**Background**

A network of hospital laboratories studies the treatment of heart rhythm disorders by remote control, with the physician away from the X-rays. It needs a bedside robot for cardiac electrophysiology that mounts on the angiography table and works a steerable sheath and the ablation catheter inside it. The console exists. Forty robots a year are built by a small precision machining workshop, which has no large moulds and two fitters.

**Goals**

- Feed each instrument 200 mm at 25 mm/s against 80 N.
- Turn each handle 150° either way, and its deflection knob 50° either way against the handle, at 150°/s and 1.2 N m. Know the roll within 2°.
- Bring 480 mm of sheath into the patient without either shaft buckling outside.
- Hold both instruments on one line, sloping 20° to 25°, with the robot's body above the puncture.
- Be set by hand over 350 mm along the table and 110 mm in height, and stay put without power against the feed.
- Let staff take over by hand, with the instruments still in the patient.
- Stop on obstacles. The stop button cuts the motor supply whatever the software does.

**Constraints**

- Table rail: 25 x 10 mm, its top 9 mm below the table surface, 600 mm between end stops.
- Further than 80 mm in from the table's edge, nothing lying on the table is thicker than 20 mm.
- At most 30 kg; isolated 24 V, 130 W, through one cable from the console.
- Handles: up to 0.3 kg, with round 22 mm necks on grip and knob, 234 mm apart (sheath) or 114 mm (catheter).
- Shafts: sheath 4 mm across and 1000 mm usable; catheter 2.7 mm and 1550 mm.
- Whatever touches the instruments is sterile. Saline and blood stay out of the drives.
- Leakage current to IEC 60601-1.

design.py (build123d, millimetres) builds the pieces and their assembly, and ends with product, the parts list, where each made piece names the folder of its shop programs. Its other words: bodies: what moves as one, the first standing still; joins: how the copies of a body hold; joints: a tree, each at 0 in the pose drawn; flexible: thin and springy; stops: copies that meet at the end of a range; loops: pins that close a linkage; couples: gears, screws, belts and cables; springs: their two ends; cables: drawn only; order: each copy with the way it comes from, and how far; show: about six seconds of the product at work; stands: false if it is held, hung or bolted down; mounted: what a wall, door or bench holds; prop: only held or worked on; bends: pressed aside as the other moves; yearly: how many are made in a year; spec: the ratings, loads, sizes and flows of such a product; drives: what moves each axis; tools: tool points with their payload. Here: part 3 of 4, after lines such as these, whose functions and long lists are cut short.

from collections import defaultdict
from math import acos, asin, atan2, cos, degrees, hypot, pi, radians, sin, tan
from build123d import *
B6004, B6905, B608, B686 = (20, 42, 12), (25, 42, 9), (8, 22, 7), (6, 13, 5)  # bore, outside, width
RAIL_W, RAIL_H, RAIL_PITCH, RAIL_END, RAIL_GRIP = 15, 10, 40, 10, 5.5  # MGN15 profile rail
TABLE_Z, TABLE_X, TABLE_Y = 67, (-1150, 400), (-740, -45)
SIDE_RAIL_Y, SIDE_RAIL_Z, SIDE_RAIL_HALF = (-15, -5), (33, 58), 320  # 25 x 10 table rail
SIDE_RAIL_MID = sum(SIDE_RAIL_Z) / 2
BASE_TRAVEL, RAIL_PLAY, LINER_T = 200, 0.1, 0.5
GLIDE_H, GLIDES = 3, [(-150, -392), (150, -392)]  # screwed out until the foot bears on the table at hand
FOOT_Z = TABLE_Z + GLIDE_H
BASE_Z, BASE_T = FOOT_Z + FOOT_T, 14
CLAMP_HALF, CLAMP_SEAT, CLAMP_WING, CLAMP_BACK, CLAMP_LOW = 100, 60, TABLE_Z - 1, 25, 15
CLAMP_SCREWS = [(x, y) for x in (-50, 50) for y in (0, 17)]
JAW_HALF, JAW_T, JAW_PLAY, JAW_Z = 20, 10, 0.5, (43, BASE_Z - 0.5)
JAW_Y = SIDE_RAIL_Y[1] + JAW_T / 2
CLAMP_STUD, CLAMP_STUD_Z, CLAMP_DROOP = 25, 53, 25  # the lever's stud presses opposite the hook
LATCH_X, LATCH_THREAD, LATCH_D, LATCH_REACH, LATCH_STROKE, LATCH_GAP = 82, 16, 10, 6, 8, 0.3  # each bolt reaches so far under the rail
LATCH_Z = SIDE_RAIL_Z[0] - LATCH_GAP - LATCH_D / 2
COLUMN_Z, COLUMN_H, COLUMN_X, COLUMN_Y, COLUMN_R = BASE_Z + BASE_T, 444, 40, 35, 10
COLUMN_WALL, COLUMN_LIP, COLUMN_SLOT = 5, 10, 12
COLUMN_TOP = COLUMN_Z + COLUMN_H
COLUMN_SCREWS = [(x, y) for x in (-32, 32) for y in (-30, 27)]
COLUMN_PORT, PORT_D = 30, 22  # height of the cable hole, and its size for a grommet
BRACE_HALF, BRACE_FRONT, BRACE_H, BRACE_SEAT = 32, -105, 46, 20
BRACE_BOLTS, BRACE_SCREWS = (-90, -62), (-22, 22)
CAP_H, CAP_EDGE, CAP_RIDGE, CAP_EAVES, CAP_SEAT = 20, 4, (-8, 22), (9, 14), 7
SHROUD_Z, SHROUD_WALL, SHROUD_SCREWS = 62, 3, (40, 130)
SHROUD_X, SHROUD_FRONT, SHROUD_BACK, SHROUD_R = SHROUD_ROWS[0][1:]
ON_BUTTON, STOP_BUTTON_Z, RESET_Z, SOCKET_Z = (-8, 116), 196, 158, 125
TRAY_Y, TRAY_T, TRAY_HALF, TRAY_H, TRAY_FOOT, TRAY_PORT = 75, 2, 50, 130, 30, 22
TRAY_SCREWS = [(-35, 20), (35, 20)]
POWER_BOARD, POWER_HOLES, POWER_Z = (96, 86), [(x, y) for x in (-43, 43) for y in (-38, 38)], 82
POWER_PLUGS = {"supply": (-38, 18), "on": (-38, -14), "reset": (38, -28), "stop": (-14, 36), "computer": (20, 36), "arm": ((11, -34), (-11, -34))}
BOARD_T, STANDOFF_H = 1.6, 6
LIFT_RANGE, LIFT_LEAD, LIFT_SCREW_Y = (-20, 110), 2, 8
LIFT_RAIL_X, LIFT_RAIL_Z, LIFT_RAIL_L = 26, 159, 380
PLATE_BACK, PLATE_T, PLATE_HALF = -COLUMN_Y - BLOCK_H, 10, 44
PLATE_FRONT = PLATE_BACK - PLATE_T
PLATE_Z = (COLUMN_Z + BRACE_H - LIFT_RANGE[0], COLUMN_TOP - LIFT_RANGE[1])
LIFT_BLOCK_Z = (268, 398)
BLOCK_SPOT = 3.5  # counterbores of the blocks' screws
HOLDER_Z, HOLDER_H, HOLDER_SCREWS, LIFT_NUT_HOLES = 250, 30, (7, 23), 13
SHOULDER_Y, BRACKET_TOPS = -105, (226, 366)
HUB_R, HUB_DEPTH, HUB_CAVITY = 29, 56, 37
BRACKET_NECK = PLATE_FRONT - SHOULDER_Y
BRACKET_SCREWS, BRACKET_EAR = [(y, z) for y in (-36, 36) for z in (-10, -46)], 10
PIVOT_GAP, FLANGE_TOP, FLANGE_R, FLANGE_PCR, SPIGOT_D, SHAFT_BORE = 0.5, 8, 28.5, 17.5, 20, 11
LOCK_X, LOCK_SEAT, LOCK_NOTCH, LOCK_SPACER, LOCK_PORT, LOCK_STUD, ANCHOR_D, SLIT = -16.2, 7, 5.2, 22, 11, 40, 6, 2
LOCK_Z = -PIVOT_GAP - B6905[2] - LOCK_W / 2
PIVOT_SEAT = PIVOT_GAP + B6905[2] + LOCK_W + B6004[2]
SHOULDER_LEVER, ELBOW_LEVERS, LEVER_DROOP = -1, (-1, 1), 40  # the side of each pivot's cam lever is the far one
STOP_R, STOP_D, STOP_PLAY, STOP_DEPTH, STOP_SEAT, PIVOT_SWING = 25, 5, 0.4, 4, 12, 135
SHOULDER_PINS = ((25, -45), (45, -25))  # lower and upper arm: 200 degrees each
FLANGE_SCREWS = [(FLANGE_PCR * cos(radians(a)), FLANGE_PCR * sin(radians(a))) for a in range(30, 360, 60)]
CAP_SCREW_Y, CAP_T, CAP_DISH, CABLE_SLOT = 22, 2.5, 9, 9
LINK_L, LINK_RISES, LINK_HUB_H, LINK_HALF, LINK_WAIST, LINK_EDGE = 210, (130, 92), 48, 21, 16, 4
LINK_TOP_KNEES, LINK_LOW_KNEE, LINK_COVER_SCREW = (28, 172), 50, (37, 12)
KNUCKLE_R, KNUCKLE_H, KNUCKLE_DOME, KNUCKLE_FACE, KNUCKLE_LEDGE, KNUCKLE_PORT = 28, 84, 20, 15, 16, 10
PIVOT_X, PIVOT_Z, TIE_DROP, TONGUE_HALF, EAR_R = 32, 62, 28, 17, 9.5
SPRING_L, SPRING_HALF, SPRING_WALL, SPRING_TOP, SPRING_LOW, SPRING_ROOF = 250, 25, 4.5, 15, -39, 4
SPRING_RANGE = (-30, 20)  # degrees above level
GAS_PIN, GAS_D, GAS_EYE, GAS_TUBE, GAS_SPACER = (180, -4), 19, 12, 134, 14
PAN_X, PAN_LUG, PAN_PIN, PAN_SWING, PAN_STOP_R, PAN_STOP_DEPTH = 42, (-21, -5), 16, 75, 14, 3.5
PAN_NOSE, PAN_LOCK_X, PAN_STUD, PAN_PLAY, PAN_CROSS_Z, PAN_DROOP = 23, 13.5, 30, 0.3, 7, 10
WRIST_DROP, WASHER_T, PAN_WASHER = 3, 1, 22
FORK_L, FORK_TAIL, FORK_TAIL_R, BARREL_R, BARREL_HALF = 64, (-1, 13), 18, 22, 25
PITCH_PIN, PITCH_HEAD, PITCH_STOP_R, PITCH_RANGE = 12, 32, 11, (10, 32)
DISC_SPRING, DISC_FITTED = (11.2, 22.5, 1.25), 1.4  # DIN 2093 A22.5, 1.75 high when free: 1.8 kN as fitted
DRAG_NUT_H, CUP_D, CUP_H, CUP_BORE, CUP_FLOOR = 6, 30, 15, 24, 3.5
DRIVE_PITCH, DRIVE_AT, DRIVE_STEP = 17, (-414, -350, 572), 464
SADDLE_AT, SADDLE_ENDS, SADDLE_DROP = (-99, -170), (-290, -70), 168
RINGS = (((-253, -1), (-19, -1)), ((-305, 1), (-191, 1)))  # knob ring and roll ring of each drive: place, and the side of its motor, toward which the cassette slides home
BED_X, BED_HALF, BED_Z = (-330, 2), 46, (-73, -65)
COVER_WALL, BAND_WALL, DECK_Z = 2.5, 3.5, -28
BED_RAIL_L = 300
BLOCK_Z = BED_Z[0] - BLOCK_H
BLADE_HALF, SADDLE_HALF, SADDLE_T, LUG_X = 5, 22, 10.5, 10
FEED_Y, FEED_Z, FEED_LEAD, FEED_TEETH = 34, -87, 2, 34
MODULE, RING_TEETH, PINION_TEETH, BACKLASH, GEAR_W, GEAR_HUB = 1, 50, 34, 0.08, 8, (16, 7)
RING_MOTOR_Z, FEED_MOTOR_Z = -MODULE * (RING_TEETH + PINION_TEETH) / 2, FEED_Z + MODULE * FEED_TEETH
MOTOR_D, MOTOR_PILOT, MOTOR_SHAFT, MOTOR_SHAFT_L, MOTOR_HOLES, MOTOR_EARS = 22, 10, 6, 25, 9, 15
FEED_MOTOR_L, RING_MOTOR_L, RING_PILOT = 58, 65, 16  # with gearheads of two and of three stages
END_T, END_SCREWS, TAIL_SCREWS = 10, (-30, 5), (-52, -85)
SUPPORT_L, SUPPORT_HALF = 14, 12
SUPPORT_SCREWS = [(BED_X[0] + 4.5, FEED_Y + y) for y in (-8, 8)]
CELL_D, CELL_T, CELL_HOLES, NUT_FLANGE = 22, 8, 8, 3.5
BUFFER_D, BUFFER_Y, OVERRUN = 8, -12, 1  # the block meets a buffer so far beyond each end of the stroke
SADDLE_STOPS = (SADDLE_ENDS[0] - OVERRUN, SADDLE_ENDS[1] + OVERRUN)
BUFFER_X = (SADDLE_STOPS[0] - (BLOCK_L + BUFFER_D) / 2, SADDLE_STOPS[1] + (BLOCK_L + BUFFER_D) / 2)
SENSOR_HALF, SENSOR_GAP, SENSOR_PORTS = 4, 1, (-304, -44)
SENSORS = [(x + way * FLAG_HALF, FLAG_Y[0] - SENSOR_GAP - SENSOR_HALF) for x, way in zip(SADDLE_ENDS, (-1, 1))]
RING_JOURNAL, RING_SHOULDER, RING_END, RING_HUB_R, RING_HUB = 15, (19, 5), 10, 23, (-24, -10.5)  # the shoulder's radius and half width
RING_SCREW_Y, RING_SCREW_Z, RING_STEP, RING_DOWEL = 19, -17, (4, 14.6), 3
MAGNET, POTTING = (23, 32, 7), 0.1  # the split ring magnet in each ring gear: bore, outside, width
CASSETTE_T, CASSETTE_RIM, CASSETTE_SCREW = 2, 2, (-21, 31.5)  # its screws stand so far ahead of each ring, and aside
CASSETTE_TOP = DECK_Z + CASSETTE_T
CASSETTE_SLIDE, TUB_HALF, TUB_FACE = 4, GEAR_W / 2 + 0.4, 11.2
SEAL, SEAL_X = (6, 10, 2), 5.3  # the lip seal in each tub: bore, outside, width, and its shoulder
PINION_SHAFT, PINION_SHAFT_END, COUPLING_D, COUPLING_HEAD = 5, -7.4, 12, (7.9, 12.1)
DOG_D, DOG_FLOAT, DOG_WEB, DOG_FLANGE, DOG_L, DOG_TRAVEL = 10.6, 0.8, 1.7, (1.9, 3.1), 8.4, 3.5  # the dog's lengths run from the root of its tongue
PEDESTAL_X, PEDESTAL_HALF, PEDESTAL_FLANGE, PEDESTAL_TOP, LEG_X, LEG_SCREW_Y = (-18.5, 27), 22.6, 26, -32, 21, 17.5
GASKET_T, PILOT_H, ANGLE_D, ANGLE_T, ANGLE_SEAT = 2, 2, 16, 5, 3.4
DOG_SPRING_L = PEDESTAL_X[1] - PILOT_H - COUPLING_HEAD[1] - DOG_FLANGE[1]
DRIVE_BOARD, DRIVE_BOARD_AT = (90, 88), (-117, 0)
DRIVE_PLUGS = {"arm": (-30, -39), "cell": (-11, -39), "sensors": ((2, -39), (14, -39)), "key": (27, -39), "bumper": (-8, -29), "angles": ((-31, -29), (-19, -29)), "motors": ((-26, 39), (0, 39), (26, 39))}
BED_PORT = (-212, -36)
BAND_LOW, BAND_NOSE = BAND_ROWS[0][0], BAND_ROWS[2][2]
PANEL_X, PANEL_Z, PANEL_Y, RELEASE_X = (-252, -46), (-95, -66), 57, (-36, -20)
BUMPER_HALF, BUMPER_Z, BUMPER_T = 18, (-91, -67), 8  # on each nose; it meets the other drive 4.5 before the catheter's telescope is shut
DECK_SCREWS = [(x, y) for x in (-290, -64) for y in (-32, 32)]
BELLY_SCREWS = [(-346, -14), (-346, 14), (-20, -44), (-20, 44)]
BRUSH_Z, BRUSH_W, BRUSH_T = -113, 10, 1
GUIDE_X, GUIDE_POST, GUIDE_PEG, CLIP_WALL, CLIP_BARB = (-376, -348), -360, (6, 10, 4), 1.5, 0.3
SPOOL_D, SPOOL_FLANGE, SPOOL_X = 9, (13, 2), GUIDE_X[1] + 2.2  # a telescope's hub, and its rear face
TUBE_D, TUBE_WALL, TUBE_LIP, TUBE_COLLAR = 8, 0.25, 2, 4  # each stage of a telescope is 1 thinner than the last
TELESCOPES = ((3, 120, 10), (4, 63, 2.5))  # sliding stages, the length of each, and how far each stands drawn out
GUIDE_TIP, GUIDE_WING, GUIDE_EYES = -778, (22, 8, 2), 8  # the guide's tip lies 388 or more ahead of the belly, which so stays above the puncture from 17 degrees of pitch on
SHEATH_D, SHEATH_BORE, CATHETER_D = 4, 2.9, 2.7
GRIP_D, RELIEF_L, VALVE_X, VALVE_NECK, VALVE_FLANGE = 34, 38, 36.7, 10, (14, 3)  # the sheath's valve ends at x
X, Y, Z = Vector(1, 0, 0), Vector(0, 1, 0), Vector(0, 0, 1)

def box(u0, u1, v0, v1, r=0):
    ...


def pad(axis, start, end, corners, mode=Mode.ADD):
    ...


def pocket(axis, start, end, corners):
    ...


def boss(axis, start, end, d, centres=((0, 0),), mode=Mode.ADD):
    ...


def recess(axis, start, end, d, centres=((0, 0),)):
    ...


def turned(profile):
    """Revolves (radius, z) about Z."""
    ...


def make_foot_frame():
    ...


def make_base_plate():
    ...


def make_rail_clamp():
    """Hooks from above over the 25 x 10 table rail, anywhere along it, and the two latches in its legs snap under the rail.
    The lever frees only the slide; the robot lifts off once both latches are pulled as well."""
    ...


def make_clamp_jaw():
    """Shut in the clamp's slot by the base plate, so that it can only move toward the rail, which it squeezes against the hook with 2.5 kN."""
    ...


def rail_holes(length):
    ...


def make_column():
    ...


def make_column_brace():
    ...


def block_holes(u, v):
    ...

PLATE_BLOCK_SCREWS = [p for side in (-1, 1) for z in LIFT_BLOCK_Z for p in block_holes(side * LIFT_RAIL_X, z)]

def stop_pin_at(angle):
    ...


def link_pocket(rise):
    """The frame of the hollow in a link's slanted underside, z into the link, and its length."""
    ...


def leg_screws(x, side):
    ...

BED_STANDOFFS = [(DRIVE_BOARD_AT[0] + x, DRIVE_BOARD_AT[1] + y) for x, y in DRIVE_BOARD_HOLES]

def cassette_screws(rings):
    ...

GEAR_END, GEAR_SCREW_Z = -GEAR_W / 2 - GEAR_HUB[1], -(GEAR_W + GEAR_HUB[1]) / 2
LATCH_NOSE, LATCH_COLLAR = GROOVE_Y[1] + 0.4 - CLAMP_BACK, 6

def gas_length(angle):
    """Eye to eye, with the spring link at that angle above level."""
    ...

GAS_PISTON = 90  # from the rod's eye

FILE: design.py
def stage_tube(k, stage):
    """One tube of a telescope; z runs toward the patient. Its lips stop the collar of the next tube at both ends."""
    (count, length, _), r = TELESCOPES[k], (TUBE_D - stage) / 2
    bore, lip, collar = r - TUBE_WALL, r - 0.47, r + 0.47 - TUBE_WALL
    inner = [(bore, length), (bore, 0)] if stage == count else [(lip, length), (lip, length - TUBE_LIP), (bore, length - TUBE_LIP), (bore, TUBE_LIP), (lip, TUBE_LIP), (lip, 0)]
    (flange, thick), neck = SPOOL_FLANGE, GUIDE_X[1] - GUIDE_X[0] + 0.4
    spool = [(flange / 2, 0), (flange / 2, thick), (SPOOL_D / 2, thick), (SPOOL_D / 2, thick + neck), (flange / 2, thick + neck), (flange / 2, 2 * thick + neck), (r, 2 * thick + neck)]
    turned([*([(collar, 0), (collar, TUBE_COLLAR), (r, TUBE_COLLAR)] if stage else spool), (r, length), *inner])


def make_guide_stage(stage):
    """The last stage runs on to the puncture. The two eyes of its wing latch on the posts of an adhesive anchor pad on the patient, or take stitches,
    so that the tip stays there and draws the stages out as the drive retracts."""
    (count, length, drawn), (span, chord, thick), bore = TELESCOPES[0], GUIDE_WING, SHEATH_D / 2 + TUBE_WALL
    tip = SPOOL_X - GUIDE_TIP - count * (TUBE_LIP + drawn)
    hub = tip - 2 * chord
    with BuildPart() as part:
        stage_tube(0, stage)
        if stage == count:
            turned([(bore, length), (bore + TUBE_WALL, length), (bore + TUBE_WALL, hub), (4, hub), (4, hub + chord), (bore + 0.5, tip), (bore, tip)])
            pad("X", -thick / 2, thick / 2, box(-span / 2, span / 2, hub, hub + chord, 3))
            recess("X", -thick, thick, 2.5, [(y, hub + chord / 2) for y in (-GUIDE_EYES, GUIDE_EYES)])
            recess("Z", hub, tip, 2 * bore)
    return part.part


def make_telescope_stage(stage):
    """The last stage ends in a hood, whose fork drops behind the flange of the sheath's valve, so that the drives draw the telescope out."""
    count, length, _ = TELESCOPES[1]
    roof, fork, slot = VALVE_FLANGE[0] / 2 + 0.5, length + VALVE_FLANGE[1] + 1, VALVE_NECK / 2 + 0.6
    with BuildPart() as part:
        stage_tube(1, stage)
        if stage == count:
            pad("Z", length - 1.5, fork + 2, box(-2.5, roof + 1.5, -roof - 1.5, roof + 1.5, 2))
            pocket("Z", length, fork, box(-3, roof, -roof - 2, roof + 2))
            pocket("Z", fork, fork + 2, [(-3, -slot), (slot, -slot, slot), (slot, slot, slot), (-3, slot)])
            recess("Z", length - 1.5, length, TUBE_D - count - 2 * TUBE_WALL)
    return part.part


def make_table_top():
    with BuildPart() as part:
        pad("Z", 0, TABLE_Z - 6, box(*TABLE_X, *TABLE_Y, 20))
        pocket("Z", 0, TABLE_Z - 12, box(TABLE_X[0] + 20, TABLE_X[1] - 20, TABLE_Y[0] + 20, TABLE_Y[1] - 20, 10))
    return part.part


def make_table_pad():
    with BuildPart() as part:
        pad("Z", -6, 0, box(TABLE_X[0] + 3, TABLE_X[1] - 3, TABLE_Y[0] + 3, TABLE_Y[1] - 3, 17))
    return part.part


RAIL_STOP_X = BASE_TRAVEL + CLAMP_HALF + 3


def make_table_rail():
    with BuildPart() as part:
        pad("X", -SIDE_RAIL_HALF, SIDE_RAIL_HALF, box(*SIDE_RAIL_Y, *SIDE_RAIL_Z))
        boss("Y", TABLE_Y[1], SIDE_RAIL_Y[0], 10, [(x, SIDE_RAIL_MID) for x in (-280, -100, 100, 280)])
        recess("Y", *SIDE_RAIL_Y, 6, [(x, SIDE_RAIL_MID) for x in (-RAIL_STOP_X, RAIL_STOP_X)])
    return part.part


# ---------------------------------------------------------------- where everything goes, and in what order
PLACES, BODIES, JOINS = defaultdict(list), defaultdict(list, table=[]), []
JOINTS, STOPS, LOOPS, COUPLES, DRIVES, TOOLS, BENDS, SPRINGS, CABLES = [], [], [], [], [], [], [], [], []


def at(spot, way=Z, x=None):
    """The place whose z axis runs along way from spot."""
    return Plane(spot, x_dir=x, z_dir=way).location


def spot_in(frame, spot):
    return [round(v, 4) for v in (frame * Pos(*spot)).position]


def way_in(frame, way):
    return [round(v, 6) for v in (frame * Pos(*way)).position - frame.position]


class Bench:
    """A group that is built in one frame; what is fitted belongs to body unless another is named."""

    def __init__(self, frame, body, steps=None):
        self.frame, self.body, self.steps = frame, body, [] if steps is None else steps

    def on(self, place, body=None):
        return Bench(self.frame * place, body or self.body, self.steps)

    def lay(self, piece, place=Location(), body=None):
        PLACES[piece].append(self.frame * place)
        BODIES[body or self.body].append(name := f"{piece}-{len(PLACES[piece])}")
        return name

    def put(self, names, way=None, travel=0):
        self.steps.append({"put": names, **({"from": way_in(self.frame, way), "travel": travel} if way else {})})
        return names

    def fit(self, piece, place=Location(), way=None, travel=0, body=None, pressed=None):
        name = self.put([self.lay(piece, place, body)], way, travel)[0]
        JOINS.extend([[name, pressed, "press"]] if pressed else [])
        return name

    def screws(self, piece, spots, way, travel=0):
        return self.put([self.lay(piece, at(spot, way)) for spot in spots], way, travel or int(piece.rpartition("x")[2]) + 12)

    def pair(self, first, second, place, bodies, way=None, travel=0):
        """The two parts of one bought unit."""
        return self.put([self.lay(first, place, bodies[0]), self.lay(second, place, bodies[1])], way, travel)

    def bearing(self, kind, place, bodies, way, travel):
        return self.pair(f"{kind} inner ring", f"{kind} outer ring", place, bodies, way, travel)

    def group(self, name, other, way, travel):
        self.steps.append({"group": name, "steps": other.steps})
        self.put(["@" + name], way, travel)


def seat(rings, shaft, housing):
    JOINS.extend([[rings[0], shaft, "press"], [rings[1], housing, "press"]])


def joint(name, kind, on, moves, frame, axis, spot=(0, 0, 0), **more):
    JOINTS.append({"name": name, "type": kind, "on": on, "moves": moves, "at": spot_in(frame, spot), "axis": way_in(frame, axis), **more})


def ends(name, span, *pairs):
    """A joint's range and its two stops."""
    span = [round(v, 2) for v in span]
    STOPS.extend({"joint": name, "at": v, "between": list(pair)} for v, pair in zip(span, pairs * 2))
    return span


def route(body, frame, *stations):
    return [[body, spot_in(frame, spot), way_in(frame, Vector(way).normalized())] for spot, way in stations]


def cable(d, through, finish="grey rubber"):
    CABLES.append({"d": d, "finish": finish, "through": through})


# the two drives' strokes overlap on that line. With the arms locked, the catheter drive creeps up until its bumper opens on the other's tail;
# from there the two feed encoders give the gap. An open bumper or a broken lead bars both feeds from closing, past the controllers, and leaves them free to part
ARMS, INSTRUMENTS = ("lower", "upper"), ("sheath", "catheter")
DRIVE_FRAMES = [Pos(*DRIVE_AT) * Rot(0, -DRIVE_PITCH, 0) * Pos(k * DRIVE_STEP, 0, 0) for k in (0, 1)]


def arm_pose(k):
    """Shoulder, elbow, spring link and pan, in degrees from straight ahead and level."""
    pan = (DRIVE_FRAMES[k] * Pos(SADDLE_AT[k], 0, -SADDLE_DROP)).position + Vector(FORK_L, -SHOULDER_Y, WRIST_DROP)
    rise = asin((pan.Z - BRACKET_TOPS[k] - 2 * FLANGE_TOP - LINK_RISES[k] - PIVOT_Z) / SPRING_L)
    reach = PIVOT_X + SPRING_L * cos(rise) + PAN_X
    elbow = -acos((pan.X**2 + pan.Y**2 - LINK_L**2 - reach**2) / (2 * LINK_L * reach))
    shoulder = atan2(pan.X, -pan.Y) - atan2(reach * sin(elbow), LINK_L + reach * cos(elbow))
    return degrees(shoulder), degrees(elbow), degrees(rise), -90 - degrees(shoulder + elbow)


POSES = [arm_pose(0), arm_pose(1)]
SHOULDER_RANGES = [(max(pins) - PIVOT_SWING, min(pins) + PIVOT_SWING) for pins in SHOULDER_PINS]


def posed(k, **angles):
    """Joint values for angles from straight ahead."""
    return {f"{ARMS[k]} {name}": round(angle - POSES[k][("shoulder", "elbow", "rise", "pan").index(name)], 1) for name, angle in angles.items()}


ASIDE = [posed(0, shoulder=-109, elbow=0), posed(1, shoulder=109.5, elbow=0)]  # each arm swung out of the other's way


def build_base(main):
    plate = main.fit("Base plate", Pos(0, 0, BASE_Z))
    foot_rings = main.bearing("Lift bearing", Pos(0, LIFT_SCREW_Y, COLUMN_Z - B608[2]), ("lift screw", "base"), Z, 20)
    main.fit("Column", Pos(0, 0, COLUMN_Z), Z, 20)
    main.screws("Screw M6x20", [(x, y, BASE_Z + 6.5) for x, y in COLUMN_SCREWS], -Z)
    main.fit("Column grommet", at((0, COLUMN_Y - COLUMN_WALL, COLUMN_Z + COLUMN_PORT), Y), Y, 20)
    main.fit("Foot frame", Pos(0, 0, FOOT_Z), -Y, 80)
    main.put([main.lay("Glide", Pos(x, y, FOOT_Z)) for x, y in GLIDES], -Z, 20)
    main.fit("Column brace", Pos(0, 0, COLUMN_Z), -Y, 80)
    main.screws("Screw M6x25", [(x, -COLUMN_Y - 16, COLUMN_Z + BRACE_SEAT) for x in BRACE_SCREWS], -Y, 90)
    main.screws("Screw M8x45", [(0, y, COLUMN_Z + BRACE_SEAT) for y in BRACE_BOLTS], Z, 80)
    for x in (-LIFT_RAIL_X, LIFT_RAIL_X):
        main.fit("Lift rail", at((x, -COLUMN_Y, LIFT_RAIL_Z), -Y, Z), -Y, 20)
        main.screws("Screw M3x12", [(x, -COLUMN_Y - RAIL_GRIP, LIFT_RAIL_Z + z) for z in rail_holes(LIFT_RAIL_L)], -Y)
        main.put([main.lay("Lift block", at((x, -COLUMN_Y, z), -Y, Z), "lift") for z in LIFT_BLOCK_Z], Z, 320)

    spindle = Bench(Pos(0, LIFT_SCREW_Y, 0), "lift")
    screw, nut = spindle.put([spindle.lay("Lift screw", Pos(0, 0, COLUMN_Z), "lift screw"), spindle.lay("Lift nut", Pos(0, 0, HOLDER_Z))])
    spindle.fit("Nut holder", Pos(0, 0, HOLDER_Z), Z, 340)
    spindle.screws("Screw M4x12", [(x, 0, HOLDER_Z - 5) for x in (-LIFT_NUT_HOLES, LIFT_NUT_HOLES)], -Z)
    main.group("lift spindle", spindle, Z, 470)
    head = Bench(Pos(0, 0, COLUMN_TOP), "base")
    cap = head.fit("Column cap")
    head_rings = head.bearing("Lift bearing", Pos(0, LIFT_SCREW_Y, 0.2), ("lift screw", "base"), -Z, 20)
    main.group("column head", head, Z, 50)
    seat(foot_rings, screw, plate), seat(head_rings, screw, cap)
    main.screws("Screw M6x20", [(x, y, COLUMN_TOP + CAP_SEAT) for x, y in COLUMN_SCREWS], Z)
    knob = main.on(Pos(0, LIFT_SCREW_Y, COLUMN_TOP + CAP_H + 1), "lift screw")
    knob.fit("Lift knob", Location(), Z, 30)
    knob.screws("Set screw M4x5", [(B608[0] / 2 - 0.5 + 5, 0, 4.5)], X)
    lift = main.on(Location(), "lift")
    lift.fit("Lift plate", Pos(0, PLATE_BACK, PLATE_Z[0]), -Y, 30)
    lift.screws("Screw M3x10", [(x, PLATE_FRONT + BLOCK_SPOT, z) for x, z in PLATE_BLOCK_SCREWS], -Y)
    lift.screws("Screw M6x16", [(0, PLATE_FRONT + 6, HOLDER_Z + z) for z in HOLDER_SCREWS], -Y)

    # the clamp goes on last: it covers the base plate's hole, through which an anvil backs the lower inner ring and the lift screw's end while both bearings are pressed
    hook = Bench(Location(), "base")
    clamp = hook.fit("Rail clamp")
    JOINS.append([hook.fit("Clamp liner", Location(), -Z, 30), clamp, "glue"])
    hook.fit("Clamp jaw", Pos(0, JAW_Y, JAW_Z[0]), Z, 50)
    for n, x in enumerate((-LATCH_X, LATCH_X), 1):
        place, name = at((x, CLAMP_BACK, LATCH_Z), Y, Z), f"rail latch {n}"
        latch = hook.pair("Rail latch", "Latch bolt", place, ("base", name), Y, 50)
        joint(name, "slide", "base", name, place, Z, (0, 0, LATCH_NOSE), holds_by="hand", range=ends(name, (0, LATCH_STROKE), latch))
    hook.fit("Clamp lever", at((0, JAW_Y + JAW_T / 2 + CLAMP_STUD, CLAMP_STUD_Z), Y, drooping(CLAMP_DROOP)), Y, 40)
    main.group("rail clamp", hook, -Z, 20)
    main.screws("Screw M8x30", [(x, y, COLUMN_Z) for x, y in CLAMP_SCREWS], Z)

    here = Location()
    joint("base slide", "slide", "table", "base", here, X, (0, SIDE_RAIL_Y[1], SIDE_RAIL_MID), holds_by=["Clamp jaw-1", "Table rail-1"],
          range=ends("base slide", (-BASE_TRAVEL, BASE_TRAVEL), ("Rail clamp-1", "Rail stop-1"), ("Rail clamp-1", "Rail stop-2")))
    joint("lift", "slide", "base", "lift", here, Z, (0, PLATE_BACK, LIFT_BLOCK_Z[0]), holds_by=[screw, nut],
          range=ends("lift", LIFT_RANGE, ("Lift plate-1", "Column brace-1"), ("Lift plate-1", cap)))
    joint("lift screw", "hinge", "base", "lift screw", here, Z, (0, LIFT_SCREW_Y, COLUMN_Z))
    COUPLES.append({"follows": "lift screw", "drive": "lift", "ratio": -360 / LIFT_LEAD, "between": [screw, nut], "unit": True})


def hang_pivot(bench, fixed, side):
    """Screws a shaft under the piece on the bench, and stacks bearings and lock collar on it. The bench's z = 0 is the housing's top."""
    shaft = bench.fit("Pivot shaft", Location(), -Z, 20)
    bench.screws("Screw M4x12", [(x, y, PIVOT_GAP + 4.5) for x, y in FLANGE_SCREWS], -Z, 70)
    upper = bench.bearing("Upper pivot bearing", Pos(0, 0, -PIVOT_GAP - B6905[2]), (bench.body, fixed.body), -Z, 60)
    collar, = bench.put([fixed.lay("Lock collar", Pos(0, 0, LOCK_Z) * Rot(90 + 90 * side, 0, 0))], -Z, 50)
    lower = bench.bearing("Pivot bearing", Pos(0, 0, -PIVOT_SEAT), (bench.body, fixed.body), -Z, 30)
    bench.fit("Pivot locknut", Pos(0, 0, -PIVOT_SEAT), -Z, 20)
    # only the inner rings are pressed, each by its own face; the stack then slides into its housing by hand
    JOINS.extend([rings[0], shaft, "press"] for rings in (upper, lower))
    return collar, shaft


def drooping(angle):
    """The x axis of a lever whose arm points backward and so far down."""
    return Vector(cos(radians(angle)), 0, sin(radians(angle)))


def lock_pivot(housing, name, side):
    """Anchors the collar in the housing, and screws the cam lever into it through its spacer."""
    housing.fit("Anchor dowel", at((0, -side * HUB_R, LOCK_Z), Y * side), Y * -side, 25, pressed=name)
    port = housing.on(at((LOCK_X, side * LOCK_SEAT, LOCK_Z), Y * side, drooping(LEVER_DROOP)))
    port.fit("Lock spacer", Location(), Z, 30)
    port.fit("Pivot lever", Pos(0, 0, LOCK_SPACER), Z, 50)


def stop_dowels(bench, housing, angles):
    return [bench.fit("Stop dowel", Pos(*stop_pin_at(a), -STOP_SEAT), Z, 30, pressed=housing) for a in angles]


def bracket_frame(k):
    return Pos(0, SHOULDER_Y, BRACKET_TOPS[k]) * Rot(0, 0, -90)


def arm_frames(k):
    """Rising link, knuckle, spring link, wrist block and fork."""
    shoulder, elbow, rise, pan = POSES[k]
    link = bracket_frame(k) * Rot(0, 0, shoulder) * Pos(0, 0, FLANGE_TOP)
    knuckle = link * Pos(LINK_L, 0, LINK_RISES[k] + FLANGE_TOP) * Rot(0, 0, elbow)
    spring = knuckle * Pos(PIVOT_X, 0, PIVOT_Z) * Rot(0, -rise, 0)
    wrist = spring * Pos(SPRING_L, 0, 0) * Rot(0, rise, 0)
    return link, knuckle, spring, wrist, wrist * Pos(PAN_X, 0, -WRIST_DROP) * Rot(0, 0, pan)


def build_shoulder(main, k):
    arm, frame = ARMS[k], arm_frames(k)[0]
    bracket, link = Bench(bracket_frame(k), "lift"), Bench(frame, f"{arm} link")
    casing = link.fit(f"{arm.title()} link")
    elbow_pin, = stop_dowels(link.on(Pos(LINK_L, 0, LINK_RISES[k])), casing, [0])
    collar, shaft = hang_pivot(link.on(Pos(0, 0, -FLANGE_TOP)), bracket, SHOULDER_LEVER)
    link.fit(f"{arm.title()} link cover", Location(), -Z, 150)
    link.screws("Button screw M3x8", [(LINK_COVER_SCREW[0], side * LINK_COVER_SCREW[1], -CAP_T) for side in (-1, 1)]
                + [(LINK_L, y, LINK_RISES[k] - HUB_DEPTH - CAP_T) for y in (-CAP_SCREW_Y, CAP_SCREW_Y)], -Z)
    housing = bracket.fit("Shoulder bracket")
    pins = stop_dowels(bracket, housing, SHOULDER_PINS[k])
    bracket.group(f"{arm} link", link, Z, 70)
    bracket.fit("Bracket cap", Pos(0, 0, -HUB_DEPTH), -Z, 20)
    bracket.screws("Button screw M3x8", [(0, y, -HUB_DEPTH - CAP_T) for y in (-CAP_SCREW_Y, CAP_SCREW_Y)], -Z)
    main.group(f"{arm} shoulder", bracket, -Y, 120)
    main.on(bracket.frame, "lift").screws("Screw M6x20", [(BRACKET_EAR - BRACKET_NECK, y, z) for y, z in BRACKET_SCREWS], X, 80)
    lock_pivot(main.on(bracket.frame, "lift"), housing, SHOULDER_LEVER)
    joint(f"{arm} shoulder", "hinge", "lift", link.body, frame, Z, holds_by=[collar, shaft], after={**ASIDE[1 - k], **posed(k, elbow=0)},
          range=ends(f"{arm} shoulder", [a - POSES[k][0] for a in SHOULDER_RANGES[k]], (shaft, pins[0]), (shaft, pins[1])))
    return casing, elbow_pin


def build_forearm(main, k, casing, elbow_pin):
    arm, (_, elbow, rise, pan), (link_frame, *frames) = ARMS[k], POSES[k], arm_frames(k)
    link = main.on(link_frame * Pos(LINK_L, 0, LINK_RISES[k]), f"{arm} link")
    knuckle = Bench(frames[0], f"{arm} knuckle")
    spring, wrist, fork = Bench(frames[1], f"{arm} spring link"), Bench(frames[2], f"{arm} wrist"), main.on(frames[3], f"{arm} fork")
    post = knuckle.fit("Knuckle")
    knuckle.fit("Knuckle plug", Pos(0, 0, KNUCKLE_H), Z, 15, pressed=post)
    collar, shaft = hang_pivot(knuckle.on(Pos(0, 0, -FLANGE_TOP)), link, ELBOW_LEVERS[k])

    block = wrist.fit("Wrist block")
    sleeve = wrist.fit("Pan sleeve", Pos(PAN_X, 0, PAN_LUG[0] + 0.5), Z, 30, pressed=block)  # sold oversize for an H7 hole, drawn as fitted
    pan_stop = wrist.fit("Pan dowel", Pos(PAN_X - PAN_STOP_R, 0, PAN_LUG[1] - STOP_SEAT), Z, 30, pressed=block)

    low_pin = Pos(PIVOT_X, 0, PIVOT_Z - TIE_DROP)
    tie = knuckle.on(low_pin * Rot(0, -rise, 0), f"{arm} tie")
    gas = tie.on(Rot(0, -degrees(atan2(GAS_PIN[1] + TIE_DROP * cos(radians(rise)), GAS_PIN[0] + TIE_DROP * sin(radians(rise)))), 0))
    rod = gas.on(Location(), f"{arm} gas rod")
    strut = gas.put([rod.lay("Gas spring rod"), gas.lay("Gas spring tube", Pos(gas_length(rise), 0, 0), f"{arm} gas tube"), rod.lay("Gas spring lever")], X, 40)[:2]
    tie.fit("Tie channel", Location(), X, 40)
    knuckle.fit("Tie dowel", low_pin * at((0, -20, 0), Y), -Y, 60, pressed=post)
    knuckle.group(f"{arm} wrist", wrist, X, 60)
    knuckle.on(knuckle.frame.inverse() * wrist.frame, wrist.body).fit("Tie dowel", at((0, -20, -TIE_DROP), Y), -Y, 60, pressed=block)
    pins = Bench(spring.frame, spring.body, knuckle.steps)
    for side in (-1, 1):  # a short slave pin keeps them in line until the gas dowel pushes it out
        pins.fit("Gas spacer", at((GAS_PIN[0], side * (GAS_EYE / 2 + 0.25), GAS_PIN[1]), Y * side), Z, 30)
    channel = spring.fit("Spring link")
    for x in (0, SPRING_L):
        for side in (-1, 1):
            spring.steps.append({"put": [bush := spring.lay("Link bush", at((x, side * (SPRING_HALF - SPRING_WALL), 0), Y * -side))],
                                 "path": [way_in(spring.frame, Y * (-8 * side)), way_in(spring.frame, Z * -60)]})
            JOINS.append([bush, channel, "press"])
    knuckle.group(f"{arm} spring link", spring, Z, 80)
    pins.fit("Main dowel", at((0, -SPRING_HALF, 0), Y), -Y, 60, knuckle.body, post)
    pins.fit("Main dowel", at((SPRING_L, -SPRING_HALF, 0), Y), -Y, 60, wrist.body, block)
    pins.fit("Gas dowel", at((GAS_PIN[0], -SPRING_HALF, GAS_PIN[1]), Y), -Y, 60, pressed=channel)
    main.group(f"{arm} forearm", knuckle, Z, 70)
    lock_pivot(link, casing, ELBOW_LEVERS[k])
    main.on(wrist.frame, wrist.body).fit("Pan lever", at((PAN_X + PAN_LOCK_X, -TONGUE_HALF, sum(PAN_LUG) / 2), -Y, drooping(PAN_DROOP)), -Y, 40)  # on the far side
    fork.fit("Pan washer", Pos(0, 0, FORK_TAIL[0] - WASHER_T), Z, 30)
    yoke = fork.fit("Wrist fork", Location(), Z, 30)
    pan_pin = fork.fit("Pan pin", Location(), -Z, 50)
    fork.fit("Cross dowel", at((0, -15, PAN_CROSS_Z), Y), Y, 40, pressed=yoke)

    clear = {**ASIDE[1 - k], **posed(k, shoulder=(-55, 55)[k])}
    joint(f"{arm} elbow", "hinge", link.body, knuckle.body, knuckle.frame, Z, holds_by=[collar, shaft], after={**clear, **posed(k, pan=0)},
          range=ends(f"{arm} elbow", (-PIVOT_SWING - elbow, PIVOT_SWING - elbow), (shaft, elbow_pin)))
    clear = {**clear, **posed(k, elbow=0)}
    joint(f"{arm} rise", "hinge", knuckle.body, spring.body, spring.frame, -Y, holds_by=strut, after=clear, range=ends(f"{arm} rise", [a - rise for a in SPRING_RANGE], strut))
    joint(f"{arm} level", "hinge", spring.body, wrist.body, wrist.frame, -Y)
    joint(f"{arm} tie", "hinge", knuckle.body, tie.body, tie.frame, -Y)
    joint(f"{arm} gas eye", "hinge", spring.body, f"{arm} gas tube", spring.frame, -Y, (GAS_PIN[0], 0, GAS_PIN[1]))
    joint(f"{arm} gas stroke", "slide", f"{arm} gas tube", f"{arm} gas rod", gas.frame, -X, (GAS_PISTON, 0, 0))
    LOOPS.append({"between": [tie.body, wrist.body], "at": spot_in(wrist.frame, (0, 0, -TIE_DROP)), "axis": way_in(wrist.frame, Y)})
    LOOPS.append({"between": [f"{arm} gas rod", knuckle.body], "at": spot_in(tie.frame, (0, 0, 0)), "axis": way_in(tie.frame, Y)})
    joint(f"{arm} pan", "hinge", wrist.body, fork.body, fork.frame, Z, holds_by=[sleeve, pan_pin], after=clear,
          range=ends(f"{arm} pan", (-PAN_SWING - pan, PAN_SWING - pan), (yoke, pan_stop)))
    return yoke, clear


def gear_set_screw(wheel):
    wheel.screws("Set screw M3x5", [(0, MOTOR_SHAFT / 2 - 0.5 + 5, GEAR_SCREW_Z)], Y)


def ring_module(module, body):
    """A pedestal with its coupling, motor, angle sensor and gasket."""
    pedestal = module.fit("Pedestal")
    dog = module.on(at((COUPLING_HEAD[1], 0, RING_MOTOR_Z), X, Y), body)
    dog.fit("Coupling dog", Location(), Z, 25)
    spring = dog.fit("Dog spring", Pos(0, 0, DOG_FLANGE[1]), Z, 20)
    SPRINGS.append({"copy": spring, "from": [body, spot_in(dog.frame, (0, 0, DOG_FLANGE[1]))], "to": [module.body, spot_in(dog.frame, (0, 0, DOG_FLANGE[1] + DOG_SPRING_L))]})
    motor = module.on(at((PEDESTAL_X[1], 0, RING_MOTOR_Z), -X, -Y))
    unit = motor.put([motor.lay("Ring motor"), motor.lay("Ring motor shaft", Rot(0, 0, 90), body)], -Z, 20)
    motor.screws("Screw M3x10", [(x, 0, -3) for x in (-MOTOR_EARS, MOTOR_EARS)], -Z, 70)
    JOINS.append([module.fit("Angle sensor", at((PEDESTAL_X[0] + ANGLE_SEAT, 0, RING_MOTOR_Z), -X), -X, 15), pedestal, "glue"])
    JOINS.append([module.fit("Well gasket", Pos(0, 0, PEDESTAL_TOP), Z, 15), pedestal, "glue"])
    return unit


def cassette_pinion(cradle_bench, tray, body):
    """The seal is bonded into its seat, the pinion drops into its tub, and the shaft is pressed through both."""
    wheel = cradle_bench.on(at((0, 0, RING_MOTOR_Z), X, Y), body)
    JOINS.append([wheel.fit("Shaft seal", Pos(0, 0, SEAL_X), Z, 15, cradle_bench.body), tray, "glue"])
    pinion = wheel.fit("Pinion", Location(), Y, 75)
    wheel.fit("Pinion shaft", Location(), Z, 30, pressed=pinion)
    return pinion


def clamp_ring(ring, name, neck):
    """Closes a ring gear's two halves round a neck; the first lies below it."""
    halves, turns = [], (Location(), Rot(0, 0, 180))
    for turn, place in zip(turns, ("lower", "upper")):
        half = Bench(ring.frame * turn, ring.body)
        halves.append(gear := half.fit("Ring gear"))
        half.fit("Ring dowel", at((5, RING_SCREW_Y, 0), -X), -X, 15, pressed=gear)
        JOINS.append([half.fit("Angle magnet", Pos(0, 0, -MAGNET[2] / 2), -X, 20), gear, "glue"])  # potted flush with the bore, in epoxy rated for steam
        JOINS.append([half.fit("Grip strip", Pos(0, 0, RING_HUB[0]), -Z, 20), neck, "clamp"])
        ring.on(turn).group(f"{name} {place} half", half, X, 30)
    for turn in turns:
        ring.on(turn).screws("Ring screw", [(RING_STEP[0], RING_SCREW_Y, RING_SCREW_Z)], X, 20)
    return halves[0]


STAGE_NAMES = (("Guide tube", "Guide stage"), ("Telescope", "Telescope stage"))


def thread_telescope(handle, k, clear):
    """Slides a telescope over the instrument's shaft; each stage is a slide that the feed works."""
    (count, length, drawn), (outer, inner) = TELESCOPES[k], STAGE_NAMES[k]
    hub, bodies = handle.on(at((SPOOL_X, 0, 0), -X, Z)), [handle.body, *[f"{inner.lower()} {n + 1}" for n in range(count)]]
    tubes = hub.put([hub.lay(f"{inner} {n}" if n else outer, Pos(0, 0, n * (TUBE_LIP + drawn)), bodies[n]) for n in range(count + 1)], Z, 450)
    for n in range(count):
        joint(bodies[n + 1], "slide", bodies[n], bodies[n + 1], hub.frame, Z, (0, 0, n * (TUBE_LIP + drawn) + length), holds_by="load", after=clear,
              range=ends(bodies[n + 1], (-drawn, length - 2 * TUBE_LIP - TUBE_COLLAR - drawn), tubes[n:n + 2]))
    return tubes[0]


def feed_motor(bench, body, gear_at):
    motor, turn = bench.on(at((BED_X[1], FEED_Y, FEED_MOTOR_Z), X, -Y)), Rot(0, 0, 90 + 180 / FEED_TEETH)
    unit = motor.put([motor.lay("Feed motor"), motor.lay("Feed motor shaft", turn, body)], -Z, 30)
    motor.screws("Screw M3x10", [(x, 0, END_T - 4) for x in (-MOTOR_HOLES, MOTOR_HOLES)], Z)
    wheel = motor.on(turn * Pos(0, 0, gear_at) * Rot(0, 180, 0), body)
    gear = wheel.fit("Feed gear", Location(), -Z, 30)
    gear_set_screw(wheel)
    return unit, gear

def build_drive(main, k, yoke, clear):
    tool, frame, xs = INSTRUMENTS[k], DRIVE_FRAMES[k], SADDLE_AT[k]
    drive, fork_body, saddle_body, screw_body = Bench(frame, f"{tool} drive"), f"{ARMS[k]} fork", f"{tool} saddle", f"{tool} feed screw"
    drive.fit("Bed")
    drive.screws("Standoff", [(x, y, BED_Z[1]) for x, y in BED_STANDOFFS], Z, 30)
    drive.fit("Drive board", Pos(*DRIVE_BOARD_AT, BED_Z[1] + STANDOFF_H), Z, 60)
    drive.screws("Button screw M3x6", [(x, y, BED_Z[1] + STANDOFF_H + BOARD_T) for x, y in BED_STANDOFFS], Z)
    modules = []
    for (x, side), axis in zip(RINGS[k], ("deflection", "roll")):
        place, name = Pos(x, 0, 0) * Rot(0, 0, 90 - 90 * side), f"{tool} {axis}"
        module = Bench(frame * place, drive.body)
        modules.append((x, place, name, ring_module(module, f"{name} pinion")))
        drive.group(f"{name} module", module, Z, 30)
        drive.screws("Screw M4x12", [(u, v, BED_Z[0] + 4.5) for u, v in leg_screws(x, side)], -Z)

    drive.fit("Feed rail", at((BED_X[0], 0, BED_Z[0]), -Z, X), -Z, 20)
    drive.screws("Screw M3x12", [(BED_X[0] + x, 0, BED_Z[0] - RAIL_GRIP) for x in rail_holes(BED_RAIL_L)], -Z)
    block = drive.fit("Feed block", at((xs, 0, BED_Z[0]), -Z, X), -X, 290, saddle_body)
    buffers = drive.screws("Buffer", [(x, BUFFER_Y, BED_Z[0]) for x in BUFFER_X], -Z, 20)
    drive.screws("Limit sensor", [(x, y, BED_Z[0]) for x, y in SENSORS], -Z, 20)
    drive.screws("Screw M3x12", [(x, y, BED_Z[0] - 7) for x, y in SENSORS], -Z)

    slide = Bench(frame * Pos(xs, 0, 0), saddle_body)
    saddle = slide.fit("Saddle", Pos(0, 0, -SADDLE_DROP))
    cell = slide.on(at((LUG_X - CELL_T, FEED_Y, FEED_Z), X, Y))
    cell.fit("Load cell", Location(), X, 30)
    cell.screws("Screw M3x16", [(0, v, CELL_T + SADDLE_HALF - LUG_X) for v in (-CELL_HOLES, CELL_HOLES)], Z)
    feed = at((BED_X[1], FEED_Y, FEED_Z), X, Z)
    screw, nut = slide.put([slide.lay("Feed screw", Pos(-xs, 0, 0) * feed, screw_body), cell.lay("Feed nut")], -X, 260)
    cell.screws("Screw M3x8", [(u, 0, -NUT_FLANGE) for u in (-CELL_HOLES, CELL_HOLES)], -Z)
    drive.group(f"{tool} slide", slide, -Z, 40)
    drive.on(Location(), saddle_body).screws("Screw M3x14", [(x, y, BLOCK_Z - SADDLE_T) for x, y in block_holes(xs, 0)], -Z, 110)

    front = Bench(frame * Pos(BED_X[0], FEED_Y, FEED_Z), drive.body)
    support = front.fit("Screw support")
    seat(front.bearing("Feed bearing", at((SUPPORT_L - B686[2], 0, 0), X), (screw_body, drive.body), X, 15), screw, support)
    drive.group(f"{tool} screw support", front, -X, 20)
    drive.screws("Screw M3x10", [(x, y, BED_Z[1] - 3.5) for x, y in SUPPORT_SCREWS], Z)
    rear = Bench(frame, drive.body)
    plate = rear.fit("End plate", Pos(BED_X[1], 0, 0))
    seat(rear.bearing("Feed bearing", feed, (screw_body, drive.body), -X, 15), screw, plate)
    gear_at = END_T + 1 + GEAR_W / 2
    feed_unit, driver = feed_motor(rear, f"{tool} feed pinion", gear_at)
    drive.group(f"{tool} end plate", rear, X, 70)
    drive.screws("Screw M4x20", [(BED_X[1] + END_T, y, sum(BED_Z) / 2) for y in END_SCREWS], X)
    wheel = drive.on(feed * Pos(0, 0, gear_at) * Rot(0, 180, 0), screw_body)
    driven = wheel.fit("Feed gear", Location(), -Z, 30)
    gear_set_screw(wheel)

    shell = Bench(frame, drive.body)
    band = shell.fit("Band")
    for x, y in BELLY_SCREWS:
        shell.fit("Insert", at((x, y, BAND_LOW), -Z), -Z, 15, pressed=band)
    JOINS.append([shell.fit("Release key", Pos(0, -PANEL_Y, 0), -Y, 10), band, "glue"])
    JOINS.append([shell.fit("Bumper", Pos(BAND_NOSE, 0, 0), -X, 10), band, "glue"])
    drive.group(f"{tool} band", shell, -X, 350)
    top = Bench(frame, drive.body)
    deck_shell = top.fit(f"{tool.title()} deck")
    for x, y in cassette_screws(RINGS[k]):
        top.fit("Deck insert", Pos(x, y, DECK_Z), Z, 15, pressed=deck_shell)
    drive.group(f"{tool} deck", top, Z, 70)
    drive.screws("Screw M3x40", [(x, y, DECK_Z - 3.5) for x, y in DECK_SCREWS], Z)
    bottom = Bench(frame, drive.body)
    belly_shell = bottom.fit(f"{tool.title()} belly")
    for place in (Pos(0, 0, BRUSH_Z), Pos(0, 0, BRUSH_Z + BRUSH_T) * Rot(180, 0, 0)):
        JOINS.append([brush := bottom.fit(f"{tool.title()} brush", place, Z, 20), belly_shell, "glue"])
        BENDS.append([brush, saddle])
    drive.group(f"{tool} belly", bottom, -Z, 100)
    drive.screws("Button screw M3x8", [(x, y, BAND_LOW - 3) for x, y in BELLY_SCREWS], -Z, 40)
    drive.fit("Tail", Location(), X, 40)
    drive.screws("Screw M3x12", [(BED_X[1] + END_T + 4, 0, z) for z in TAIL_SCREWS], X, 80)

    # all that follows is sterile, and goes on by hand for each procedure. Cassette, caps and telescope come gas-sterilised in a pouch, and are used once;
    # only the ring gears, with their strips and magnets, and the thumbscrews are washed and autoclaved
    sterile = Bench(frame, drive.body)
    tray = sterile.fit(f"{tool.title()} cassette")
    JOINS.append([clip := sterile.fit("Nose guide", Pos(GUIDE_X[1], 0, 0), Z, 20), tray, "glue"])
    pinions = [cassette_pinion(sterile.on(place), tray, f"{name} pinion") for _, place, name, _ in modules]
    drive.steps += [{"group": f"{tool} cassette", "steps": sterile.steps},
                    {"put": [f"@{tool} cassette"], "path": [way_in(frame, X * (-CASSETTE_SLIDE * RINGS[k][0][1])), way_in(frame, Z * 50)]}]
    drive.screws("Thumbscrew", [(x, y, CASSETTE_TOP + CASSETTE_RIM) for x, y in cassette_screws(RINGS[k])], Z, 30)
    handle, grip = Bench(frame, drive.body), at((RINGS[k][0][0], 0, 0), X, -Z)
    parts = [("knob", "deflection"), ("handle", "roll"), *[("shaft", "roll")] * (tool == "sheath")]
    grips = handle.put([handle.lay(f"{tool.title()} {part}", grip, f"{tool} {axis} ring") for part, axis in parts])
    for (x, _, name, motor), pinion, neck, swing in zip(modules, pinions, grips, (240, 180)):
        # the knob turns 60 degrees either way against the handle; its range is listed against the drive, roll included
        gear = clamp_ring(handle.on(at((x, 0, 0), X, -Z), f"{name} ring"), name, neck)
        joint(name, "hinge", drive.body, f"{name} ring", frame, X, (x, 0, 0), range=[-swing, swing])
        joint(f"{name} pinion", "hinge", drive.body, f"{name} pinion", frame, X, (x, 0, RING_MOTOR_Z))
        COUPLES.append({"follows": f"{name} pinion", "drive": name, "ratio": -RING_TEETH / PINION_TEETH, "between": [pinion, gear]})
        DRIVES.append({"joint": name, "by": motor, "rated": 1.2, "peak": 1.8, "speed": 150})
    JOINS.append([thread_telescope(handle, k, clear), clip, "snap"])
    drive.group(f"{tool} handle", handle, Z, 60)
    for x, *_ in modules:
        JOINS.append([drive.fit("Ring cap", Pos(x, 0, 0), Z, 50), tray, "snap"])

    main.on(frame).group(f"{tool} drive", drive, Z, 70)
    hinge = main.on(arm_frames(k)[4] * at((FORK_L, 0, 0), -Y, -Z), fork_body)
    washers = hinge.put([hinge.lay("Pitch washer", Pos(0, 0, z)) for z in (-BLADE_HALF - WASHER_T, BLADE_HALF)], X, 50)
    pitch_stop = hinge.fit("Pitch dowel", Pos(PITCH_STOP_R, 0, -12), Z, 50, pressed=yoke)
    hinge.fit("Pitch pin", Pos(0, 0, -BLADE_HALF - WASHER_T), -Z, 60)
    stack = hinge.on(Pos(0, 0, BARREL_HALF))  # on the far side
    stack.fit("Washer M10", Location(), Z, 40)
    stack.fit("Disc spring", Pos(0, 0, 2 + DISC_FITTED) * Rot(180, 0, 0), Z, 40)
    stack.fit("Disc spring", Pos(0, 0, 2 + DISC_FITTED), Z, 40)
    stack.fit("Drag nut", Pos(0, 0, 2 + 2 * DISC_FITTED), Z, 40)
    stack.fit("Pitch cup", Location(), Z, 40)
    stack.fit("Pitch lever", Pos(0, 0, CUP_H) * Rot(0, 0, -30), Z, 30)

    joint(f"{ARMS[k]} pitch", "hinge", fork_body, saddle_body, frame, -Y, (xs, 0, -SADDLE_DROP), holds_by=[washers[0], saddle], after=clear,
          range=ends(f"{ARMS[k]} pitch", [a - DRIVE_PITCH for a in PITCH_RANGE], (saddle, pitch_stop)))
    name = f"{tool} insertion"
    joint(name, "slide", saddle_body, drive.body, frame, -X, (xs, 0, BED_Z[0]), after=clear, range=ends(name, [x - xs for x in SADDLE_STOPS], *[(block, b) for b in buffers]))
    joint(screw_body, "hinge", drive.body, screw_body, frame, X, (0, FEED_Y, FEED_Z))
    joint(f"{tool} feed pinion", "hinge", drive.body, f"{tool} feed pinion", frame, X, (0, FEED_Y, FEED_MOTOR_Z))
    COUPLES.append({"follows": screw_body, "drive": name, "ratio": -360 / FEED_LEAD, "between": [screw, nut], "unit": True})
    COUPLES.append({"follows": f"{tool} feed pinion", "drive": screw_body, "ratio": -1, "between": [driver, driven]})
    DRIVES.append({"joint": name, "by": feed_unit, "rated": 80, "peak": 120, "speed": 25})
    TOOLS.append({"on": grips[1], "at": spot_in(frame, (RINGS[k][1][0], 0, 0)), "payload_kg": 0.3})


TRAY_FRAME = Pos(0, TRAY_Y, COLUMN_Z)
POWER_FRAME = TRAY_FRAME * at((0, TRAY_T + STANDOFF_H, POWER_Z), Y, -X)


def build_shroud(main):
    tray = Bench(TRAY_FRAME, "base")
    tray.fit("Board tray")
    tray.fit("Tray grommet", at((0, 0, TRAY_PORT), Y), Y, 20)
    tray.fit("Bedside computer", at((0, 0, POWER_Z), Y, -X), -Y, 20)
    tray.screws("Standoff", [(x, TRAY_T, POWER_Z + z) for x, z in POWER_HOLES], Y, 20)
    main.group("tray", tray, Y, 120)
    main.on(TRAY_FRAME).screws("Screw M4x12", [(x, y, TRAY_T) for x, y in TRAY_SCREWS], Z)
    board = main.on(POWER_FRAME)
    board.fit("Power board", Location(), Z, 30)
    board.screws("Button screw M3x6", [(x, y, BOARD_T) for x, y in POWER_HOLES], Z)
    shroud = Bench(Location(), "base")
    shroud.fit("Shroud")
    for piece, nut, place in (("On button", "Panel nut M16", at((SHROUD_X, *ON_BUTTON), X)), ("Stop button", "Panel nut M22", at((0, SHROUD_BACK, STOP_BUTTON_Z), Y)),
                              ("Reset button", "Panel nut M16", at((0, SHROUD_BACK, RESET_Z), Y)), ("Console socket", "Panel nut M22", at((0, SHROUD_BACK, SOCKET_Z), Y))):
        panel = shroud.on(place)
        panel.fit(piece, Location(), Z, 45)
        panel.fit(nut, Pos(0, 0, -SHROUD_WALL - 3), -Z, 40)
    main.group("shroud", shroud, Z, 560)
    for side in (-1, 1):
        main.screws("Button screw M4x12", [(side * SHROUD_X, y, BASE_Z + BASE_T / 2) for y in SHROUD_SCREWS], X * side)


def build_robot():
    main = Bench(Location(), "base")
    build_base(main)
    build_shroud(main)
    links = {k: build_shoulder(main, k) for k in (1, 0)}
    forks = [build_forearm(main, k, *links[k]) for k in (0, 1)]
    for k in (0, 1):
        build_drive(main, k, *forks[k])
    table = main.on(Location(), "table")
    rail = table.put([table.lay("Table top"), table.lay("Table pad", Pos(0, 0, TABLE_Z)), table.lay("Table rail")], -Z, 50)[2]
    main.steps[-1]["aside"] = {f"Latch bolt-{n}": [0, LATCH_STROKE, 0] for n in (1, 2)}
    for x in (-RAIL_STOP_X, RAIL_STOP_X):
        table.fit("Rail stop", at((x, SIDE_RAIL_Y[0], SIDE_RAIL_MID), Y), Y, 30, pressed=rail)
    return main.steps


ORDER = build_robot()

# Supply rails, all from the console's isolated 24 V, 6 A medical supply through the console socket. Each branch has a resettable fuse of its own on the power board:
#   24 V control, 0.03 A (F1, 0.2 A): the on button, which closes main relay K3.
#   24 V stop circuit, 0.05 A (F2, 0.2 A): force-guided relays K1 and K2 each hold themselves through one contact of the stop button and one channel of the console's loop.
#     Once dropped, they stay out until the reset button (J6) empties a capacitor into their coils. That charges only through the break contacts of both,
#     so a welded relay bars the next start, and so does a reset button that sticks.
#   24 V logic, 0.45 A: bedside computer (0.25 A; F3, 0.5 A) and each drive board (0.1 A; F4 and F5, 0.3 A).
#   24 V motor, 1.9 A peak an arm (F6 and F7, 1.85 A; cores of 0.34 mm2): behind K1 and K2 in series, and soft start Q1, so that they close without current; inrush about 2 A.
#   3.3 V, 0.15 A: on each drive board, from a regulator that limits its current, for controller, CAN, gates, encoders, angle sensors, load cell and key.
# Each drive board: J1 takes the arm cable (both 24 V rails, ground, CAN and two guard cores). Deflection, roll and feed motor run on DRV8870 bridges U4 to U6, with their encoders
#   on the same six-core lead (J2 to J4); a shunt limits each to 0.65 A, and lets the controller hold the torque to what the instrument is rated for. The controller reads the
#   motor rail, and drops its commands when that falls. Load cell on J7; release key on J8.
#   Limit sensors on J5 and J6 and bumper on J11 (F1, 0.1 A) carry 24 V while they are clear. Gate U8 passes the feed's forward drive only with the bumper and that limit clear;
#   U9 passes its backward drive only with the other limit clear, and the bumper of the drive behind, which comes over the guard cores. That bridge coasts between pulses; its screw holds the feed.
#   R19 and R20 hold both gates shut while the controller is in reset or starting.
#   Angle sensors on J9 and J10 read the magnet in the ring gear itself, one turn a turn, to about 1 degree: the roll outright, and the knob's 60 either way as the difference of the two.
#   Each also feels the other ring's magnet, so a drive's two sensors are calibrated together against the motors' encoders; these are optical, so that no magnet turns beside a sensor.
#   The sensors' 3.3 V leads end in JST XH plugs, which are too large for the limit sensors' 24 V JST PH sockets.
# The release key only asks the controller to straighten the tip for unloading. No arm joint has an electric lock.
# The load cell is tared before each move and trips the feed on an obstacle; the force on the heart comes from the catheter's own tip sensor, through the console.
def arm_way(k):
    """From the power board through column, bracket, shafts and links."""
    arm, side, top, rise = ARMS[k], 2 * k - 1, BRACKET_TOPS[k], LINK_RISES[k]
    (link, knuckle, spring, wrist, fork), (hollow, length) = arm_frames(k), link_pocket(rise)
    x, port, crest, low = side * 27, COLUMN_Z + COLUMN_PORT, top + 90, top - HUB_DEPTH + 3
    way = route("base", POWER_FRAME, ((*POWER_PLUGS["arm"][k], 10), Z))
    way += route("base", Location(), ((side * 5, TRAY_Y + 1, COLUMN_Z + TRAY_PORT), -Y), ((side * 5, COLUMN_Y - 2, port), -Y), ((x, 9, port + 40), Z), ((x, 9, crest), Z), ((x, -16, crest), -Z))
    way += route("lift", Location(), ((0, -COLUMN_Y + 2, low), -Y))
    turn_up = lambda body, frame: route(body, frame, ((-22, 0, 3 - HUB_DEPTH), X), ((-9, 0, -HUB_DEPTH - 2), X), ((0, 0, 12 - HUB_DEPTH), Z))
    way += turn_up("lift", bracket_frame(k)) + route(f"{arm} link", link, ((0, 0, 2), Z), ((14, 0, 15), X), ((LINK_LOW_KNEE - 5, 0, 15), X))
    way += route(f"{arm} link", link * hollow.location, ((length / 2, 0, 12), X))
    way += turn_up(f"{arm} link", link * Pos(LINK_L, 0, rise)) + route(f"{arm} knuckle", knuckle, ((0, 0, PIVOT_Z - 27), Z), ((14, 0, PIVOT_Z - 13), X), ((PIVOT_X + 6, 0, PIVOT_Z - 13), X))
    way += route(f"{arm} spring link", spring, ((50, 14, -6), X), ((GAS_PIN[0], 14, 5), X), ((SPRING_L - 25, 0, 8), X)) + route(f"{arm} wrist", wrist, ((0, 0, 8), X))
    way += route(f"{arm} fork", fork, ((0, 0, 24), X))
    frame, xs, tool = DRIVE_FRAMES[k], SADDLE_AT[k], INSTRUMENTS[k]
    way += route(f"{tool} saddle", frame * Pos(xs, 0, -SADDLE_DROP), ((SADDLE_HALF, -2.6, 26), -X), ((4, -2.6, 42), Z), ((4, -2.6, 57), Z), ((-12, -24, 65), -X))
    return way + drive_loop(k, 0) + route(f"{tool} drive", frame, (board_socket(*DRIVE_PLUGS["arm"]), DOWN_AFT))


DOWN_AFT, DOWN_FORE = (1, 0, -1), (-1, 0, -1)


def board_socket(x, y):
    return DRIVE_BOARD_AT[0] + x, DRIVE_BOARD_AT[1] + y, BED_Z[1] + STANDOFF_H + BOARD_T + 6


def drive_loop(k, lower):
    """The rolling loop under the bed, and the way up through its port."""
    bend = (SADDLE_AT[k] + BED_PORT[0]) / 2 - 70
    return route(f"{INSTRUMENTS[k]} drive", DRIVE_FRAMES[k], ((bend, -23, -98 - lower), -X), ((bend, -49, -92 - lower), X), ((BED_PORT[0] - 2 + lower, BED_PORT[1] - 2, BED_Z[0] + 2), Z), ((BED_PORT[0] + 22, -40, -46), X))


def drive_leads(k):
    tool, frame, xs = INSTRUMENTS[k], DRIVE_FRAMES[k], SADDLE_AT[k]
    inside_drive = lambda *stations: route(f"{tool} drive", frame, *stations)
    for (x, side), motor_plug, angle_plug in zip(RINGS[k], DRIVE_PLUGS["motors"], DRIVE_PLUGS["angles"]):
        end, plug = x + side * (PEDESTAL_X[1] + RING_MOTOR_L - 3), board_socket(*motor_plug)
        cable(2.5, inside_drive(((end, MOTOR_D / 2 - 1, RING_MOTOR_Z), Y), *[((u, 43, -47), X) for u in (end + 30, plug[0] - 25)] * (plug[0] - end > 60), (plug, (plug[0] - end, 20, -15))), "black rubber")
        face, socket = x + side * (PEDESTAL_X[0] - 1), board_socket(*angle_plug)
        toward = 1 if socket[0] > face else -1
        cable(2, inside_drive(((face, 1 - ANGLE_D / 2, RING_MOTOR_Z), -Y), ((face, -27, RING_MOTOR_Z), -Y), ((face + 14 * toward, -42, -42), X * toward), ((face + 42 * toward, -42, -42), X * toward),
                              (socket, (toward, 0.5, -0.5))), "black rubber")
    cable(2.5, inside_drive(((BED_X[1] - FEED_MOTOR_L, FEED_Y + 7, FEED_MOTOR_Z + 3), -X), ((-76, FEED_Y + 7, -47), -X), (board_socket(*DRIVE_PLUGS["motors"][2]), DOWN_FORE)), "black rubber")
    for (x, y), port, socket, toward in zip(SENSORS, SENSOR_PORTS, DRIVE_PLUGS["sensors"], (1, -1)):
        cable(2, inside_drive(((x + 6, y - SENSOR_HALF, BED_Z[0] - 5), -Y), ((port, BED_PORT[1], BED_Z[0] + 2), Z), ((port + 12 * toward, -42, -57), X * toward), ((board_socket(*socket)[0] - 25 * toward, -44, -49), X * toward),
                              (board_socket(*socket), (toward, 0.5, -0.5))), "black rubber")
    cable(2, route(f"{tool} saddle", frame * Pos(xs, 0, 0), ((LUG_X - CELL_T / 2, FEED_Y - 8, FEED_Z - 8), (0, -1, -1)), ((-10, 16, -104), -X), ((-SADDLE_HALF - 6, -2, -103), -Y))
          + drive_loop(k, 3.2) + inside_drive(((DRIVE_BOARD_AT[0] - 35, -39, -43), X), (board_socket(*DRIVE_PLUGS["cell"]), DOWN_AFT)), "black rubber")
    cable(2, inside_drive(((sum(RELEASE_X) / 2, -PANEL_Y, sum(PANEL_Z) / 2), Y), ((-44, -50, -70), Z), ((-60, -48, -55), -X), (board_socket(*DRIVE_PLUGS["key"]), DOWN_FORE)), "black rubber")
    cable(2, inside_drive(((BAND_NOSE, 0, sum(BUMPER_Z) / 2), X), ((BAND_NOSE + 9, 0, sum(BUMPER_Z) / 2), X), ((-342, -34, -60), (1, -1, 0.5)), ((-310, -48, -54), X), ((-190, -48, -52), X),
                          (board_socket(*DRIVE_PLUGS["bumper"]), (1, 0.5, -0.3))), "black rubber")


def to_power_board(plug, *stations):
    """A lead from the shroud; its loop lets the shroud lift clear of the board with all plugs in."""
    return route("base", Location(), *stations) + route("base", POWER_FRAME, ((*POWER_PLUGS[plug], 12), -Z))


for k in (0, 1):
    cable(4, arm_way(k))
    drive_leads(k)
COMPUTER_TOP = COLUMN_Z + POWER_Z + POWER_BOARD[1] / 2
cable(6, to_power_board("supply", ((0, SHROUD_BACK - 24, SOCKET_Z), -Y), ((-22, 128, 112), -X), ((-46, 135, 150), Z), ((-34, 135, 225), (1, 0, 2)), ((10, 135, 245), X), ((38, 128, 218), -Z)))
cable(4, route("base", Location(), ((-5, SHROUD_BACK - 24, SOCKET_Z), -Y), ((-35, 145, 128), -X), ((-52, 122, 170), Z), ((-42, 110, 250), (0, -1, 2)), ((-34, 80, 268), -Y), ((-34, 62, COMPUTER_TOP), -Z)))
cable(3, to_power_board("stop", ((0, SHROUD_BACK - 34, STOP_BUTTON_Z), -Y), ((8, 128, 170), -Z), ((-6, 122, 128), -X), ((-24, 120, 165), Z), ((-8, 120, 214), X)))
cable(3, to_power_board("reset", ((0, SHROUD_BACK - 20, RESET_Z), -Y), ((14, 146, 180), Z), ((0, 146, 212), -X), ((-20, 140, 185), -Z)), "blue rubber")
cable(3, to_power_board("on", ((SHROUD_X - 10, ON_BUTTON[0] + 6, ON_BUTTON[1]), Y), ((54, 60, 112), Y), ((48, 135, 110), Y), ((36, 158, 140), Z)), "red rubber")
cable(3, to_power_board("computer", ((-20, 62, COMPUTER_TOP), Z), ((-20, 85, 250), Y), ((-20, 110, 230), -Z)))
# the catheter's shaft, from its knob through the telescope into the sheath's valve
cable(CATHETER_D, route("catheter drive", DRIVE_FRAMES[1], ((RINGS[1][0][0] - RELIEF_L + 2, 0, 0), -X), ((SPOOL_X - TELESCOPES[1][1], 0, 0), -X)) + route("sheath drive", DRIVE_FRAMES[0], ((VALVE_X - 2, 0, 0), -X)), "black plastic")


def copies(piece, shape):
    return [place * shape for place in PLACES[piece]]


if __name__ == "__main__":
    assembly = Compound(children=[
        *copies("Foot frame", make_foot_frame()),  # Foot frame
        *copies("Base plate", make_base_plate()),  # Base plate
        *copies("Rail clamp", make_rail_clamp()),  # Rail clamp
        *copies("Clamp jaw", make_clamp_jaw()),  # Clamp jaw
        *copies("Column", make_column()),  # Column
        *copies("Column brace", make_column_brace()),  # Column brace
